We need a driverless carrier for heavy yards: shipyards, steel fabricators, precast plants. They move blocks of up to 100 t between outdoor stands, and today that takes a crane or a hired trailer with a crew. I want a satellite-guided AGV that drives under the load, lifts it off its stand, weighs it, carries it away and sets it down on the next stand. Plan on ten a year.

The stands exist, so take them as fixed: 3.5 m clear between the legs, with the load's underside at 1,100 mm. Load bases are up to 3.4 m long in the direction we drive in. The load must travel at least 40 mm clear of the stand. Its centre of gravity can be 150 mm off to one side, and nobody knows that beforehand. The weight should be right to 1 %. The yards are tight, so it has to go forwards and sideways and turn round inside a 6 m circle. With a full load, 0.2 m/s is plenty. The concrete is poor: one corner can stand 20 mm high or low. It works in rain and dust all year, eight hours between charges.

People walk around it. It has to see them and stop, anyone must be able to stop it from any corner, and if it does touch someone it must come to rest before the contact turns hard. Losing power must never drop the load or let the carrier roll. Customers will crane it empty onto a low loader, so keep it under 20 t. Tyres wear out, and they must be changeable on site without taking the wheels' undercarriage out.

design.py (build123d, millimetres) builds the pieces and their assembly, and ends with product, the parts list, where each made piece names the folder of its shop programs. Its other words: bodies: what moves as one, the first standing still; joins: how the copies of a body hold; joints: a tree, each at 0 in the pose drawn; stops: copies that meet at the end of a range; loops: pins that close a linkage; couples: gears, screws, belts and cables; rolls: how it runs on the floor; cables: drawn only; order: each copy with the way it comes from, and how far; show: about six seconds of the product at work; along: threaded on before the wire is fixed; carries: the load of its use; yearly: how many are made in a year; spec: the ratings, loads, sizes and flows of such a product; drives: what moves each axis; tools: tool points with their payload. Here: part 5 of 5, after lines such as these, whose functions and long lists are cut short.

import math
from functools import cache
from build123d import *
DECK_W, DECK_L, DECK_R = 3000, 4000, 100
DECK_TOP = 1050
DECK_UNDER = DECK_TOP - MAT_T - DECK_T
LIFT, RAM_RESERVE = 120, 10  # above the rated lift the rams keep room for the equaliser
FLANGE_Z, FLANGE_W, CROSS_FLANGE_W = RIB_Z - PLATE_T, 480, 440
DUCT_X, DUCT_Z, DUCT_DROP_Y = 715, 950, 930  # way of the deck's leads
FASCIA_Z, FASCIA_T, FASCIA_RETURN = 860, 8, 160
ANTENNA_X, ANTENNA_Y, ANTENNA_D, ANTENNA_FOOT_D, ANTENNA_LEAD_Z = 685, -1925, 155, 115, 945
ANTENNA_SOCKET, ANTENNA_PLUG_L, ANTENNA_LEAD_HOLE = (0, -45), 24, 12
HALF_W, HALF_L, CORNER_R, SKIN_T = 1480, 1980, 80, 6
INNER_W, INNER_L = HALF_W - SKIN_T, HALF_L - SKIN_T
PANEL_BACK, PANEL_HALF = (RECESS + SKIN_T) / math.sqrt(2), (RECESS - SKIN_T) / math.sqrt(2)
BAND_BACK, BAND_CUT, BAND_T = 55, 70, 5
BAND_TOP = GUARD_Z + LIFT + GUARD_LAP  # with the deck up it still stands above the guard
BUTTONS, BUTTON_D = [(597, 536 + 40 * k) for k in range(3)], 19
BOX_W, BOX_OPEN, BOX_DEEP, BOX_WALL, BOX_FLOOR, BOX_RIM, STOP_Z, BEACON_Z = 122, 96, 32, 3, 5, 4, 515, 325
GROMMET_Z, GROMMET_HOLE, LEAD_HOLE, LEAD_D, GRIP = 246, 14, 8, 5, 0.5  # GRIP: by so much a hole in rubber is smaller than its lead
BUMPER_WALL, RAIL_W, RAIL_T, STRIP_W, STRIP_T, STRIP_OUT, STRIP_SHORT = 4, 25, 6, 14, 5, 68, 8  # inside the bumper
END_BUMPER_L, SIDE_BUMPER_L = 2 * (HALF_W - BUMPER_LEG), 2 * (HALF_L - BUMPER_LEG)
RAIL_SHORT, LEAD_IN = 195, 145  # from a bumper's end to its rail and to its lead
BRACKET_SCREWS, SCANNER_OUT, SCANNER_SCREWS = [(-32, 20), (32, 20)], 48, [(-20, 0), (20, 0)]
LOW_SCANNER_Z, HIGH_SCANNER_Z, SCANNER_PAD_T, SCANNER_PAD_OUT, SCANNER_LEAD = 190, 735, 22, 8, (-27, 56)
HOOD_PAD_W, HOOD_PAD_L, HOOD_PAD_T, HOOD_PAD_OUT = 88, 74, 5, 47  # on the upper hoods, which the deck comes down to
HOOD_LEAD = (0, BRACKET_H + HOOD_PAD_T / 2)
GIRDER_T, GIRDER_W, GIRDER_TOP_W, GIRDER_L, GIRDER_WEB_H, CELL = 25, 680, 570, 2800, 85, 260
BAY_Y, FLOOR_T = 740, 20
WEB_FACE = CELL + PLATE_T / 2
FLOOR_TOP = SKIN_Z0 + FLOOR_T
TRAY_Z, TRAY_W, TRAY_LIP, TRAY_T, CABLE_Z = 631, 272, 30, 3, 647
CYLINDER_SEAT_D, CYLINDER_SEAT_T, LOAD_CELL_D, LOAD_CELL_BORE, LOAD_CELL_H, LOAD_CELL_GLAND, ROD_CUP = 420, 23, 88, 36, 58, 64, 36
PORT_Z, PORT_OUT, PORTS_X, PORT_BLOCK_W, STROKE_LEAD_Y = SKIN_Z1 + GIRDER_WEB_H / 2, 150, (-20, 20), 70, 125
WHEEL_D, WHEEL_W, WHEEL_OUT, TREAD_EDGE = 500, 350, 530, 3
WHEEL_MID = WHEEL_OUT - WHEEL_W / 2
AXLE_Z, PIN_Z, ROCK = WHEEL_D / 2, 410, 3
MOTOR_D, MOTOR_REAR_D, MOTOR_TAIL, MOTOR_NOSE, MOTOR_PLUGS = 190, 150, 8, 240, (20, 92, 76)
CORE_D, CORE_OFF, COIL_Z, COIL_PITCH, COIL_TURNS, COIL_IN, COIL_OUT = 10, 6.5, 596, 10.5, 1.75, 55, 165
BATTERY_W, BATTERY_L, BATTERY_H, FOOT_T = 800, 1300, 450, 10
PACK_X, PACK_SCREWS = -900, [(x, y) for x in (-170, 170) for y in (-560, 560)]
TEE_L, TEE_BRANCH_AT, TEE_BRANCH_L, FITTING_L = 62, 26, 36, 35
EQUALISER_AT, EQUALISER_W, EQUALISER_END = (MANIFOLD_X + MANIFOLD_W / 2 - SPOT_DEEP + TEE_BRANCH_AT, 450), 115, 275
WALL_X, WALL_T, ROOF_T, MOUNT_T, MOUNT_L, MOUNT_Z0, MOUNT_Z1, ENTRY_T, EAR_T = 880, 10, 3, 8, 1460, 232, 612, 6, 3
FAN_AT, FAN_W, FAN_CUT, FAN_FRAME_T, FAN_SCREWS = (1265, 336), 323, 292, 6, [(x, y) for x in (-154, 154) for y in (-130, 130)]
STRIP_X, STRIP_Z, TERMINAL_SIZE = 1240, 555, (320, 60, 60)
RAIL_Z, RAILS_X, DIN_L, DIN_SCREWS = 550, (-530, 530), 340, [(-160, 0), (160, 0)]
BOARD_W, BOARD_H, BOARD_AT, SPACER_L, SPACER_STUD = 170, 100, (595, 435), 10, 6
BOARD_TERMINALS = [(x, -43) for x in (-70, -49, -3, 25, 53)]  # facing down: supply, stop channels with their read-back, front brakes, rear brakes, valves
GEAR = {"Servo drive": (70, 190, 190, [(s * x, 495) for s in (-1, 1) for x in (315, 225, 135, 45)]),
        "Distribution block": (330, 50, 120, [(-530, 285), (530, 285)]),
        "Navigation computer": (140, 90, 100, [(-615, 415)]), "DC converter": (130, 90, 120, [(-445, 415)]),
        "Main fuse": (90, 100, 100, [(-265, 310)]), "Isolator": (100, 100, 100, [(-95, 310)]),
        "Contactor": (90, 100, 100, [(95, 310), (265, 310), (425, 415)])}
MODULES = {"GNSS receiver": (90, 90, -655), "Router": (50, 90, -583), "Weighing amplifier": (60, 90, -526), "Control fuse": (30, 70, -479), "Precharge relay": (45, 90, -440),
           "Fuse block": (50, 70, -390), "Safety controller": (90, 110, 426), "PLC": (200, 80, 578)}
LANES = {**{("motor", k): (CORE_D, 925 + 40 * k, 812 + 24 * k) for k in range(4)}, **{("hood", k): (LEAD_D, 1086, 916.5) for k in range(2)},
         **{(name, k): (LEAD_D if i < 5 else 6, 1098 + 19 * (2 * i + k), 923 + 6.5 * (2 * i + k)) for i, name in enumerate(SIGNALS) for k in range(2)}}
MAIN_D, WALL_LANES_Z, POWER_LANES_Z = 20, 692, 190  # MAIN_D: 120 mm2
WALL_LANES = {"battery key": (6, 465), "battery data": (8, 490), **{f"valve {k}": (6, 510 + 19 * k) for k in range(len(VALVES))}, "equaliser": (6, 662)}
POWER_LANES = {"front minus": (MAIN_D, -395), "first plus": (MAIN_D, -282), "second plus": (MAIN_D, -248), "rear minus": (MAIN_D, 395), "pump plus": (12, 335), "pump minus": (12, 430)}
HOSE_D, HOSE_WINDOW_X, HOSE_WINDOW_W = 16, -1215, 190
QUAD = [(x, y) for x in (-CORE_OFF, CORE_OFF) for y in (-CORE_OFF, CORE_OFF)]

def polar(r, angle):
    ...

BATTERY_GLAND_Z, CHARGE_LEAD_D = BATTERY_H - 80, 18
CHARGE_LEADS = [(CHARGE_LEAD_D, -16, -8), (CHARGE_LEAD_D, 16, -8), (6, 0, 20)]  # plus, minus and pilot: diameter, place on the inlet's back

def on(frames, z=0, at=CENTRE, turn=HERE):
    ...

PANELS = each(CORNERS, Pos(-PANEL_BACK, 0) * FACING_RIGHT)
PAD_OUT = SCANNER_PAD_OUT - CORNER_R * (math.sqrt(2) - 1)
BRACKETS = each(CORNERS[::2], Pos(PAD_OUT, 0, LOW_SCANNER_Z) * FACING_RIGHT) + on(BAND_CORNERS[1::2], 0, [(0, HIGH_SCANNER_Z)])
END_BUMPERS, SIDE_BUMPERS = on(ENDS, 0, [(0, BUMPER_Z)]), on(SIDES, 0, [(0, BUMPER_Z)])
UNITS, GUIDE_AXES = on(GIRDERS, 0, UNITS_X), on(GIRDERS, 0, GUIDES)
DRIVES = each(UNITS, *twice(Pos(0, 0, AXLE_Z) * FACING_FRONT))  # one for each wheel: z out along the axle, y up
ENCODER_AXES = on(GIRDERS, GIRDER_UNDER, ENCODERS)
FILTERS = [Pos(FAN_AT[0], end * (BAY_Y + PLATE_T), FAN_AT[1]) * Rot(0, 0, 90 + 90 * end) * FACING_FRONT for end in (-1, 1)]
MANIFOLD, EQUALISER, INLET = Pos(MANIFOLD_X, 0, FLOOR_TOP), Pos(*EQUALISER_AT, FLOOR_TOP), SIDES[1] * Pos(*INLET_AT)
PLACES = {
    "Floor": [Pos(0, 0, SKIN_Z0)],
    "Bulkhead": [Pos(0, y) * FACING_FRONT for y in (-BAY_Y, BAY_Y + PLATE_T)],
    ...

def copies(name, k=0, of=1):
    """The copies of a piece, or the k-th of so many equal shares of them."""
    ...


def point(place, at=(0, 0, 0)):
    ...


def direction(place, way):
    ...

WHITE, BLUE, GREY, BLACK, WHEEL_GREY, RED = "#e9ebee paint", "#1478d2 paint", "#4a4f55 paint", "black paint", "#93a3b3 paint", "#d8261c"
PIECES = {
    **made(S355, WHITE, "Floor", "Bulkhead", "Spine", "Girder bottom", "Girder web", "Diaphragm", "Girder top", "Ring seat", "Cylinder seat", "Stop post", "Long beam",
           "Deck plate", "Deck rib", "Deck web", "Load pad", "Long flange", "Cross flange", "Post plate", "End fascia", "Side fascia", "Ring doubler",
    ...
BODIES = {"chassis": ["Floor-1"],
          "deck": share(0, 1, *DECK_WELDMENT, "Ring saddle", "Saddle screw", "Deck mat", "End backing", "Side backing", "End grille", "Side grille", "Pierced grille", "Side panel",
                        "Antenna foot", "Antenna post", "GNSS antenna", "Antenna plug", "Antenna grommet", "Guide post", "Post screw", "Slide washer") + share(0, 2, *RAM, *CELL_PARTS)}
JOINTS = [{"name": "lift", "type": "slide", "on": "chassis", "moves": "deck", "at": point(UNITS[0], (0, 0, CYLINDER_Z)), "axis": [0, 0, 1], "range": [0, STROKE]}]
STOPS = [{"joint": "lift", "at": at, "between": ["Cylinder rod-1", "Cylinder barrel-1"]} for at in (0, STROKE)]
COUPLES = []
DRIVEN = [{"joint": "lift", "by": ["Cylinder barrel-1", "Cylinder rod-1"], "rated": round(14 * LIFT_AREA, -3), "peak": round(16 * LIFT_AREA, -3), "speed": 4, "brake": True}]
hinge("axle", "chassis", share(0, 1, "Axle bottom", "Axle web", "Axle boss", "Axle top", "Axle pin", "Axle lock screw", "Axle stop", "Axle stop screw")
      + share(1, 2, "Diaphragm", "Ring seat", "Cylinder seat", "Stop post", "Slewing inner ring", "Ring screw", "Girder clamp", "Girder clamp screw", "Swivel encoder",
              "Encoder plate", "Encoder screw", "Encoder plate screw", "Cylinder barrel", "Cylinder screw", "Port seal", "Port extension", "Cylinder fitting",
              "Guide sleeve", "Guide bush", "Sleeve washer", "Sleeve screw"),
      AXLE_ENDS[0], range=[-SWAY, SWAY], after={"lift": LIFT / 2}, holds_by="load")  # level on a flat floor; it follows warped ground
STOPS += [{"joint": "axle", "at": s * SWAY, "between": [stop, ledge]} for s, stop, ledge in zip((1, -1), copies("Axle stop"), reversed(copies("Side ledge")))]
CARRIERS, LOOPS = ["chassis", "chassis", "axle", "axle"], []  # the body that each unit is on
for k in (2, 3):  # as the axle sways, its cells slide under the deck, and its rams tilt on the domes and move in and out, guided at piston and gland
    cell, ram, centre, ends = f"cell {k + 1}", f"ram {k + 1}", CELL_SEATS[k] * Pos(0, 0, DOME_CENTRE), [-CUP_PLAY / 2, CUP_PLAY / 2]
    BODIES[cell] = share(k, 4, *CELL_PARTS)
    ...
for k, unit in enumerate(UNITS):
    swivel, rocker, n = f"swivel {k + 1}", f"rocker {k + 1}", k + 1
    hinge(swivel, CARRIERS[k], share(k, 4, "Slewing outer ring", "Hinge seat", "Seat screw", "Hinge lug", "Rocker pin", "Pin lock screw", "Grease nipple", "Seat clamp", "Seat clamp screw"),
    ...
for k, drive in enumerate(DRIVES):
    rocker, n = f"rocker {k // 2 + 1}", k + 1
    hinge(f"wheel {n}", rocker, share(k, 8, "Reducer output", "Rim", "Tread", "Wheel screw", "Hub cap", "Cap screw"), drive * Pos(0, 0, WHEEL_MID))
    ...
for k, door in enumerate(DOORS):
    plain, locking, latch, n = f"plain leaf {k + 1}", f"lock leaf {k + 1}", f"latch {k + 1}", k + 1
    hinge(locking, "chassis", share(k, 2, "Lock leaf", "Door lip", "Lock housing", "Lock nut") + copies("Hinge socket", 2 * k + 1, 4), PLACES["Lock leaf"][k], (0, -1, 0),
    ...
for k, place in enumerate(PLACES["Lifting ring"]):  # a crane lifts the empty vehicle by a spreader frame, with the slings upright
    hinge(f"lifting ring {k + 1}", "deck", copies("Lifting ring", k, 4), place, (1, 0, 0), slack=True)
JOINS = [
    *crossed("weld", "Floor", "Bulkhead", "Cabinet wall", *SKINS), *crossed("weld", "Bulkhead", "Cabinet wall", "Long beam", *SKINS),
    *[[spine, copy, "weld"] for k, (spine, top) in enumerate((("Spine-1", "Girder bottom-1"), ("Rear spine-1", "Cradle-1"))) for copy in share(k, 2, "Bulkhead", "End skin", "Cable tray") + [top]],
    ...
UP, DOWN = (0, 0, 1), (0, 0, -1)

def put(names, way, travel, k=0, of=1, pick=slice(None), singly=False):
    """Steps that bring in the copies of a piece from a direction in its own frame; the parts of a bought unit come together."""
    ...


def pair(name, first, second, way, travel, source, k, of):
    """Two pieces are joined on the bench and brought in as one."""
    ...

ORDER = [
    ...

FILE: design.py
    *put("Hatch magnet", UP, 15), *[step for k in range(8) for step in pair("hatch", "Hatch cover", "Hatch stud", UP, 10, UP, k, 8)], *put("Hatch nut", UP, 20, singly=True),
    *put("Antenna foot", UP, 20), *put("Antenna post", UP, 25), *put("GNSS antenna", UP, 25), *put("Antenna plug", DOWN, 15),
]


def cable(d, *corners, finish="black rubber"):
    """Straight runs between corners (body, place), each corner bent to 3.5 diameters. A place without a body is on the chassis."""
    corners = [corner if isinstance(corner[0], str) else ("chassis", corner) for corner in corners]
    places = [Vector(*place) for body, place in corners]
    runs = [(b - a).normalized() for a, b in zip(places, places[1:])]
    through = []
    for (body, _), place, before, after in zip(corners, places, runs[:1] + runs, runs + runs[-1:]):
        back = 3.5 * d * math.tan(math.acos(min(before.dot(after), 1)) / 2)
        for at, run in ((place - before * back, before), (place + after * back, after))[:2 if back > 1 else 1]:
            through.append([body, [round(v, 1) for v in at], [round(v, 3) for v in run]])
    return {"d": d, "finish": finish, "through": through}


def along_tray(x, end, name, k):
    """Along its lane, to where it turns through the bulkhead at this end of the vehicle."""
    d, across, lane = LANES[name, k]
    return [(x, end * lane, CABLE_Z), (across, end * lane, CABLE_Z)]


def above_lane(x, end, z, name, k):
    return x, end * LANES[name, k][2], z


def to_strip(x, end, name, k):
    across, inside = LANES[name, k][1], end * (BAY_Y - 40)
    return [*along_tray(x, end, name, k), (across, inside, CABLE_Z), (across, inside, STRIP_Z + TERMINAL_SIZE[1] / 2)]


def to_module(x, end, k, socket):
    """A coaxial lead runs straight to its receiver."""
    across = LANES["antenna", k][1]
    return [*along_tray(x, end, "antenna", k), (across, socket[1], CABLE_Z), (across, *socket[1:]), socket]


def abreast(way, shift):
    """The corners of a lead that runs beside this way, and starts so far off it."""
    places = [Vector(*place) for place in way]
    runs, corners = [(b - a).normalized() for a, b in zip(places, places[1:])], []
    for place, before, after in zip(places, runs[:1] + runs, runs + runs[-1:]):
        mitre = (before + after).normalized()
        corners.append(tuple(place + shift - before * (shift.dot(mitre) / before.dot(mitre))))
        shift -= mitre * (2 * shift.dot(mitre))
    return corners


def motor_cable(k, layer):
    """One of a motor's four leads. It rises beside the rocker pin and is clamped under the hinge seat. On the seat it lies in a flat coil, like a clock's spring:
    1.4 m of it, of which the coil needs 1.3 when the swivel winds it up. Clamped again under the girder, it rises beside the cylinder and leaves through the web."""
    unit, side = UNITS[k // 2], (1, -1)[k % 2]
    rocker, swivel, carrier, half = f"rocker {k // 2 + 1}", f"swivel {k // 2 + 1}", CARRIERS[k // 2], unit * Rot(0, 0, 90 - 90 * side)
    shift, level, steps = Vector(*direction(half, QUAD[layer])), COIL_Z + layer * COIL_PITCH, round(12 * COIL_TURNS)
    (out, up, beside), over = MOTOR_PLUGS, PIN_Z + 62
    rise = [point(half, at) for at in ((0, -COIL_IN, level), (0, -COIL_IN, over), (85, -beside, over), (85, -beside, AXLE_Z + up), (out, -beside, AXLE_Z + up))]
    turns = [polar(COIL_IN + (COIL_OUT - CORE_OFF - COIL_IN) * math.sqrt(i / steps), -math.radians(90 + 30 * i)) for i in range(2, steps)]
    coil = [(swivel if i < steps / 2 else carrier, point(half, (at.X, at.Y, level))) for i, at in enumerate(turns)]
    girder = [point(unit, (side * x, y, z)) for x, y, z in ((COIL_OUT, 0, level), (COIL_OUT, 0, PORT_Z), (COIL_OUT, PORT_OUT, PORT_Z), (80, PORT_OUT, PORT_Z), (80, WEB_FACE + 20, PORT_Z))]
    x, end = girder[-1][0], math.copysign(1, girder[-1][1])
    lane = 2 * (x > 0) + (x > unit.position.X)
    y, z = DRIVE_ROW[lane + 4 * (end > 0)]
    drive = [(LANES["motor", lane][1], y, at) for at in (CABLE_Z, z + GEAR["Servo drive"][1] / 2)]
    way = abreast([*girder, above_lane(x, end, PORT_Z, "motor", lane), *along_tray(x, end, "motor", lane), *drive], shift)
    return cable(CORE_D, *zip([rocker] * 3 + [swivel] * 2, reversed(abreast(rise, shift))), *coil, *zip([carrier] * len(girder), way), *way[len(girder):],
                 finish="#e8731a rubber" if layer else "#2f8f46 rubber")


def from_deck(x, end, name, k):
    """Down through the deck's flange and in a rolling loop, for the stroke, onto the tray."""
    drop, away = end * DUCT_DROP_Y, x + math.copysign(330, x)
    return [("deck", (x, drop, DUCT_Z)), ("deck", (x, drop, FLANGE_Z - 45)), ("deck", (x + math.copysign(60, x), drop, FLANGE_Z - 45)),
            (away, drop, FLANGE_Z - 45), *[above_lane(at, end, CABLE_Z + 45, name, k) for at in (away, x)]]


def corner_lead(name, corners):
    """Up or down to the height of the trays and along the shelf on the side wall."""
    x, y, _ = corners[-1]
    side, end = math.copysign(GIRDER_L / 2 + {"strip": 12, "scanner": 22, "beacon": 32, "stop": 42, "hood": 68}[name], x), math.copysign(1, y)
    return cable(LEAD_D, *corners, (x, y, CABLE_Z), (side, end * 1560, CABLE_Z), *to_strip(side, end, name, int(x > 0)))


def face(name, k=0, along=0, up=0):
    """A place on the front of a piece of cabinet gear."""
    depth, (y, z) = (GEAR[name][2], GEAR[name][3][k]) if name in GEAR else (MODULES[name][1], (MODULES[name][2], RAIL_Z))
    return GEAR_X + depth, y + along, z + up


def patch(d, *ends, out=0):
    """Between two pieces of gear, in front of the drives."""
    x = face("Servo drive")[0] + 4 * d + out
    return cable(d, *ends[:-1], (x, *ends[-2][1:]), (x, *ends[-1][1:]), ends[-1], finish=RED + " rubber" if d > 10 else "grey rubber")


def fuse_way(k):
    return face("Fuse block", 0, 24 * (k % 2) - 12, 11 * (k // 2) - 19)


def from_board(k, end, out=0, d=6):
    x, y = GEAR_X + SPACER_L + 7, BOARD_AT[0] + BOARD_TERMINALS[k][0]
    return patch(d, (x, y, BOARD_AT[1] + BOARD_TERMINALS[k][1] - 4), (x, y, 345), end, out=out)


def power_lead(d, *corners):
    return cable(d, *corners, finish=RED + " rubber")


# Supply rails
#   83 V, 630 A, isolated from the chassis: battery, fuse, isolator and two contactors in series, each pole by two cables of 120 mm2 for 125 C; then one
#     such cable to each distribution block. From their fuses a lead of 2 x 16 mm2 goes to each servo drive, which draws 70 A at most, as it gives peak
#     torque only at low speed. The third contactor feeds the pump motor (85 A), and only while the vehicle stands.
#     The precharge relay bridges the second contactor and fills the drives' capacitors before that closes.
#     The lowest push button is wired straight to the BMS, which feeds it from its standby supply: it shuts and opens the battery's own contactor, from outside.
#     The charging port is dead until the inlet's pilot finds a charger.
#   24 V, 25 A: DC converter to the fuse block by 2 x 4 mm2. From its fuses: relay board, 15 A and 2 x 2.5 mm2; PLC, safety controller and filter fan, 5 A each;
#     navigation computer, receiver, router, weighing amplifier and each terminal strip, 4 A; these nine by 2 x 1 mm2.
#     The converter is fed from the isolator through the control fuse, ahead of the contactors: the controls start first, and stay on after a stop.
#   24 V switched, 3 x 5 A: relay board to the brake outputs of the front drives, to those of the rear drives, and to the PLC's valve outputs.
# Each motor: its drive, by three single cores and a cable for brake and encoder. Drives: PLC (CANopen) and safety controller (torque off), in a chain.
# Lift valves and the equaliser's sensor: PLC, one lead each. Battery management: PLC. Satellite antennas: receiver, and radio antenna: router, by coaxial leads.
# Through the two terminal strips and their trunk cables: swivel encoders, the cylinders' sensors, beacons and the two upper push buttons (PLC); load cells
#   (weighing amplifier); stop buttons, contact strips, hood pads and scanners (safety controller, two channels).
# A stop opens both contactors and the board's relays and removes the drives' torque: the brakes close and the valves shut. The safety controller reads
#   the contactors' and the relays' break contacts back, and starts again only if all have dropped.
GEAR_X, DRIVE_ROW, GEAR_FOOT, LINK_Z = WALL_X + MOUNT_T, GEAR["Servo drive"][3], 260, 285
CABLES = [motor_cable(k, layer) for k in range(len(DRIVES)) for layer in range(len(QUAD))]
for k, unit in enumerate(UNITS):
    x, y, _ = point(unit)
    right, end, through = int(x > 0), math.copysign(1, y), point(ENCODER_AXES[k])[0]
    plug, outside = point(ENCODER_AXES[k], (0, 0, 55)), y - end * (WEB_FACE + 20)
    inside = [plug, (*plug[:2], PORT_Z + 12), (through, outside, PORT_Z + 12)]
    CABLES.append(cable(6, *[(CARRIERS[k], at) for at in inside], above_lane(through, end, PORT_Z + 12, "swivel", right), *to_strip(through, end, "swivel", right)))
    inside = [point(unit, (*at, PORT_Z)) for at in ((PORT_BLOCK_W / 2, STROKE_LEAD_Y), (58, STROKE_LEAD_Y), (58, WEB_FACE + 20))]
    CABLES.append(cable(6, *[(CARRIERS[k], at) for at in inside], above_lane(inside[1][0], end, PORT_Z, "stroke", right), *to_strip(inside[1][0], end, "stroke", right)))
    CABLES.append(cable(6, (f"cell {k + 1}" if end > 0 else "deck", point(unit, (0, LOAD_CELL_GLAND, DUCT_Z))), *from_deck(x, end, "load", right), *to_strip(x, end, "load", right)))
for place in PLACES["Antenna plug"]:
    x, y, z = point(place, (0, 0, 16 - ANTENNA_PLUG_L))
    right, edge, gap, over = int(x > 0), -DECK_L / 2 - 22, BAND_BACK / 2 + FASCIA_T / 2 - HALF_L, (BAND_TOP + DECK_UNDER) / 2
    outside = [(y, z), (y, z - 24), (edge, DECK_TOP + 20), (edge, ANTENNA_LEAD_Z), (gap, ANTENNA_LEAD_Z), (gap, over), (-1850, over), (-1700, DUCT_Z)]
    CABLES.append(cable(LEAD_D, *[("deck", (x, *at)) for at in outside], *from_deck(x, -1, "antenna", right), *to_module(x, -1, right, face("GNSS receiver", 0, 40 * right - 20, 25))))
for k, panel in enumerate(PANELS):
    CABLES.append(corner_lead("stop", [point(panel, (0, STOP_Z, -BOX_DEEP - z)) for z in (70, 90)]))
    CABLES.append(corner_lead("beacon", [point(panel, (0, BEACON_Z, -BOX_DEEP - z)) for z in (30, 105)]))
    bumper_at, length = ((END_BUMPERS + SIDE_BUMPERS)[k], (END_BUMPER_L, SIDE_BUMPER_L)[k // 2])
    CABLES.append(corner_lead("strip", [point(bumper_at, (length / 2 - LEAD_IN, 0, z)) for z in (STRIP_OUT, -35)]))
    CABLES.append(cable(4, *[point(bumper_at, (s * STRIP_SHORT - length / 2, 0, STRIP_OUT + STRIP_T / 2)) for s in (1, -1)]))  # on to the corner's strip
    low = [(-45, 56, 10), (0, 56, -90), (0, 56, -PAD_OUT - PANEL_BACK - 155)]
    high = [(-48, 56, 45), (*SCANNER_LEAD, 20), (*SCANNER_LEAD, -60)]
    CABLES.append(corner_lead("scanner", [point(BRACKETS[k], at) for at in [(-26, 15, SCANNER_OUT), (-55, 15, SCANNER_OUT), *(low, high)[k // 2]]]))
CABLES += [corner_lead("hood", [point(bracket, (*HOOD_LEAD, z)) for z in (HOOD_PAD_OUT - HOOD_PAD_L / 2, -45)]) for bracket in BRACKETS[2:]]
for k in range(2):
    behind, side = [point(PANELS[3], (6 * k - 3, GROMMET_Z, -z)) for z in (16, 175)], INNER_W - 22 + 8 * k
    CABLES.append(cable(LEAD_D, *behind, (*behind[1][:2], CABLE_Z), (side, 1560, CABLE_Z), *to_module(side, 1, k, face("Router", 0, 24 * k - 12, 25))))
for y, z in BUTTONS[1:]:
    x = STRIP_X + z - BUTTONS[0][1] + 40
    CABLES.append(cable(4, (HALF_W - 35, y, z), (HALF_W - 60, y, z), (x, y, STRIP_Z), (x, BAY_Y - TERMINAL_SIZE[2], STRIP_Z)))
# hoses: the manifold's outlets to the cylinders' bores and to the equaliser, the rod sides to its return gallery, and pressure and return to the power pack
FITTINGS, TEES = on(PLACES["Hose fitting"], FITTING_L), PLACES["Tee fitting"]
for k, n in enumerate((1, 0, 3, 2)):
    end, far = math.copysign(1, UNITS[n].position.Y), UNITS[n].position.X > 0
    for i, (fitting, through) in enumerate(((TEES[k] * Pos(0, 0, TEE_L), 40), (FITTINGS[k], -70))):
        (x, y, z), port, up = point(fitting, (0, 0, 57)), point(PLACES["Cylinder fitting"][2 * n + i], (0, 0, FITTING_L)), HOSE_WINDOW_X + through + 25 * far
        lane, level = (886 + 20 * i, CABLE_Z + 66) if far else (926, CABLE_Z + 66 - 26 * i)
        CABLES.append(cable(HOSE_D, point(fitting), (x, y, z), (x, y, 400), (up, y, 540), (up, y, CABLE_Z), (up, end * 790, CABLE_Z), (up, end * lane, level),
                            *[(CARRIERS[n], at) for at in ((port[0], end * lane, level), (port[0], end * 990, PORT_Z), port)]))
    branch, port, over = point(TEES[k], (-TEE_BRANCH_L, 0, TEE_BRANCH_AT)), point(PLACES["Equaliser fitting"][k], (0, 0, FITTING_L)), 430 - 20 * k
    CABLES.append(cable(HOSE_D, branch, (*branch[:2], over), (*port[:2], over), port))
for fitting, y in zip(FITTINGS[4:], (-370, -430)):
    x, _, z = point(fitting)
    CABLES.append(cable(HOSE_D, point(fitting), (x, y, z), (PACK_X - 300, y, FLOOR_TOP + 80), (PACK_X - 235, y, FLOOR_TOP + 80)))
# through the top of the cabinet's back wall and down onto the PLC
GLANDS_X, GLANDS_Z, RISER_X, INSIDE_X = BATTERY_W / 2 + 15, FLOOR_TOP + BATTERY_GLAND_Z, 640, GEAR_X + 72
PLUGS = [point(valve, (0, 0, 72)) for valve in PLACES["Lift valve"]] + [point(EQUALISER, (0, EQUALISER_END - 15, EQUALISER_W))]
for (name, (d, y)), plug in zip(WALL_LANES.items(), [None, None, *PLUGS]):
    start = [plug, (*plug[:2], 450), (PACK_X, y, WALL_LANES_Z)] if plug else [(GLANDS_X, y, GLANDS_Z), (RISER_X, y, GLANDS_Z), (RISER_X, y, WALL_LANES_Z)]
    if name == "battery key":  # on to the lowest push button
        finish = [(HALF_W - 60, y, WALL_LANES_Z), (HALF_W - 60, y, BUTTONS[0][1]), (HALF_W - 60, *BUTTONS[0]), (HALF_W - 35, *BUTTONS[0])]
    else:
        finish = [(GEAR_X + 57, y, WALL_LANES_Z), (GEAR_X + 57, y, RAIL_Z + 50)]
    CABLES.append(cable(d, *start, *finish))
# the 83 V rail: through the foot of that wall and up into the gear
for name, (d, y) in POWER_LANES.items():
    box = (PACK_X, y - 110 - 30 * (name == "pump minus"), FLOOR_TOP + 310)
    start = [box, (*box[:2], CABLE_Z), (RISER_X, y, CABLE_Z)] if name.startswith("pump") else [(GLANDS_X, y, GLANDS_Z), (RISER_X, y, GLANDS_Z)]
    finish = [(INSIDE_X, y, 385), (INSIDE_X, face("Contactor", 2, -45)[1], 385)] if name == "pump plus" else [(INSIDE_X, y, GEAR_FOOT)]
    CABLES.append(power_lead(d, *start, (RISER_X, y, POWER_LANES_Z), (INSIDE_X, y, POWER_LANES_Z), *finish))

CABLES += [power_lead(d, point(INLET, (x, y, -70)), (-GLANDS_X, *point(INLET, (x, y, 0))[1:])) for d, x, y in CHARGE_LEADS]
ROW = [("Main fuse", 0), ("Isolator", 0), ("Contactor", 0), ("Contactor", 1), ("Distribution block", 1)]
for (a, i), (b, j) in zip(ROW, ROW[1:]):
    span = (face(a, i, GEAR[a][0] / 2)[1], face(b, j, -GEAR[b][0] / 2)[1])
    CABLES += [power_lead(MAIN_D, *[(GEAR_X + depth, y, LINK_Z) for y in span]) for depth in (30, 70)[:1 if b == "Distribution block" else 2]]
CONTACTOR_Y, BLOCK_Y = face("Contactor", 1)[1], face("Distribution block", 0, 90)[1]
CABLES += [power_lead(MAIN_D, *[(GEAR_X + 85, y, z) for y, z in ((CONTACTOR_Y, GEAR_FOOT), (CONTACTOR_Y, POWER_LANES_Z), (BLOCK_Y, POWER_LANES_Z), (BLOCK_Y, GEAR_FOOT))]),
           power_lead(12, (INSIDE_X, *face("Distribution block", 1, -80, 25)[1:]), (INSIDE_X, *face("Contactor", 2, 25, -50)[1:]))]
CABLES += [patch(18, face("Distribution block", k // 4, math.copysign(55, y) * (1 - k % 4)), face("Servo drive", k, 0, -70)) for k, (y, z) in enumerate(DRIVE_ROW)]
CABLES += [patch(8, face("Isolator", 0, 32, 35), face("Control fuse", 0, 0, 25)), patch(8, face("Control fuse", 0, 0, -25), face("DC converter", 0, 0, 30), out=10),
           patch(8, face("Distribution block", 0, -110), face("DC converter", 0, -45, -30)),
           patch(6, face("Contactor", 1, -30, 35), face("Precharge relay", 0, 0, 25), out=75), patch(6, face("Contactor", 1, 30, 35), face("Precharge relay", 0, 0, -25), out=83)]
# 24 V, the stop circuit and the data links
CABLES += [patch(6, fuse_way(k), face(name, 0, -10, -25), out=8 * k) for k, name in enumerate(("GNSS receiver", "Router", "Weighing amplifier", "Safety controller", "PLC"))]
FAN_MOTOR = point(FILTERS[0], (0, 0, -130))
CABLES += [patch(10, face("DC converter", 0, 45, 10), face("Fuse block", 0, 0, -32)), patch(6, fuse_way(5), face("Navigation computer", 0, 40, -8), out=40),
           patch(6, FAN_MOTOR, (FAN_AT[0], FAN_MOTOR[1] + 130, FAN_AT[1]), fuse_way(6), out=100),
           from_board(0, fuse_way(7), 78, 9), from_board(1, face("Safety controller", 0, 25, -25)),
           from_board(2, face("Servo drive", 0, 0, -40), 98), from_board(3, face("Servo drive", 4, 0, -40), 8), from_board(4, face("PLC", 0, 70, -25)),
           patch(6, face("Safety controller", 0, -30, -25), face("Contactor", 0), out=8), patch(6, face("Safety controller", 0, -30, -10), face("Contactor", 1), out=16),
           patch(6, face("PLC", 0, -80, -25), face("Contactor", 2)), patch(6, face("PLC", 0, -50, -25), face("Precharge relay"), out=106),
           patch(6, face("GNSS receiver", 0, -15), face("Navigation computer", 0, -45, 20)), patch(6, face("Router", 0, 10), face("Navigation computer", 0, 0, 20)),
           patch(6, face("PLC", 0, -85), face("Navigation computer", 0, 40, 20), out=114), patch(6, face("Weighing amplifier", 0, 10), face("PLC", 0, -60), out=122)]
for k, end in enumerate((-1, 1)):
    CABLES += [patch(8, face("Servo drive", 4 * k + i, 0, -15), face("Servo drive", 4 * k + i + 1, 0, 15)) for i in range(3)]
    CABLES += [patch(6, face("Servo drive", 4 * k + 3, 0, 45), face("PLC", 0, 60 + 20 * end, 10), out=8 * k), patch(6, face("Servo drive", 4 * k + 3, 0, 75), face("Safety controller", 0, 20 * end, 25), out=16 + 8 * k)]
    for i, name in enumerate(("PLC", "Safety controller", "Weighing amplifier")):
        x, to = STRIP_X + 20 * i, face(name, 0, 15 * end, 14 - 14 * i)
        CABLES.append(cable(12, (x, end * (BAY_Y - TERMINAL_SIZE[2]), to[2]), (x, *to[1:]), to, finish="grey rubber"))
    x, to = STRIP_X + 60, fuse_way(8 + k)
    CABLES.append(cable(6, (x, end * (BAY_Y - TERMINAL_SIZE[2]), to[2]), (x, *to[1:]), to, finish="grey rubber"))

SWIVELS, WHEEL_NAMES = [f"swivel {k + 1}" for k in range(4)], [f"wheel {k + 1}" for k in range(8)]
STEER = -90 * WHEEL_MID / (WHEEL_D / 2)  # each wheel's turn for a quarter turn of its unit

product = {
    "name": "Heavy-duty outdoor GPS AGV, 100 t, with lifting and weighing deck",
    "yearly": 10,
    "pieces": PIECES, "bodies": BODIES, "joins": JOINS, "joints": JOINTS, "stops": STOPS, "loops": LOOPS, "couples": COUPLES, "drives": DRIVEN, "cables": CABLES, "order": ORDER,
    "rolls": {"along": [1, 0, 0], "wheels": [[name, *copies("Tread", k, 8)] for k, name in enumerate(WHEEL_NAMES)]},
    "tools": [{"on": "Deck plate-1", "at": [0, 0, DECK_TOP], "payload_kg": 100000}],
    "carries": [{"on": ["Deck plate-1"], "newtons": 981000}],
    "show": [{"move": {"lift": LIFT}, "seconds": 1.5}, {"move": {"roll": 1500}, "seconds": 2}, {"move": {"lift": 0}, "seconds": 1.2},
             {"move": {**{name: 90 for name in SWIVELS}, **{name: STEER for name in WHEEL_NAMES}}, "seconds": 1.8}],
    "spec": {"grams": 17000000, "volts": 83, "run_hours": 8,
             "flows": [{"of": "oil", "bar": 160, "bore": 6, "in": point(PLACES["Hose fitting"][4], (0, 0, 30)), "out": point(TEES[0], (0, 0, TEE_L - 5))}]},
}
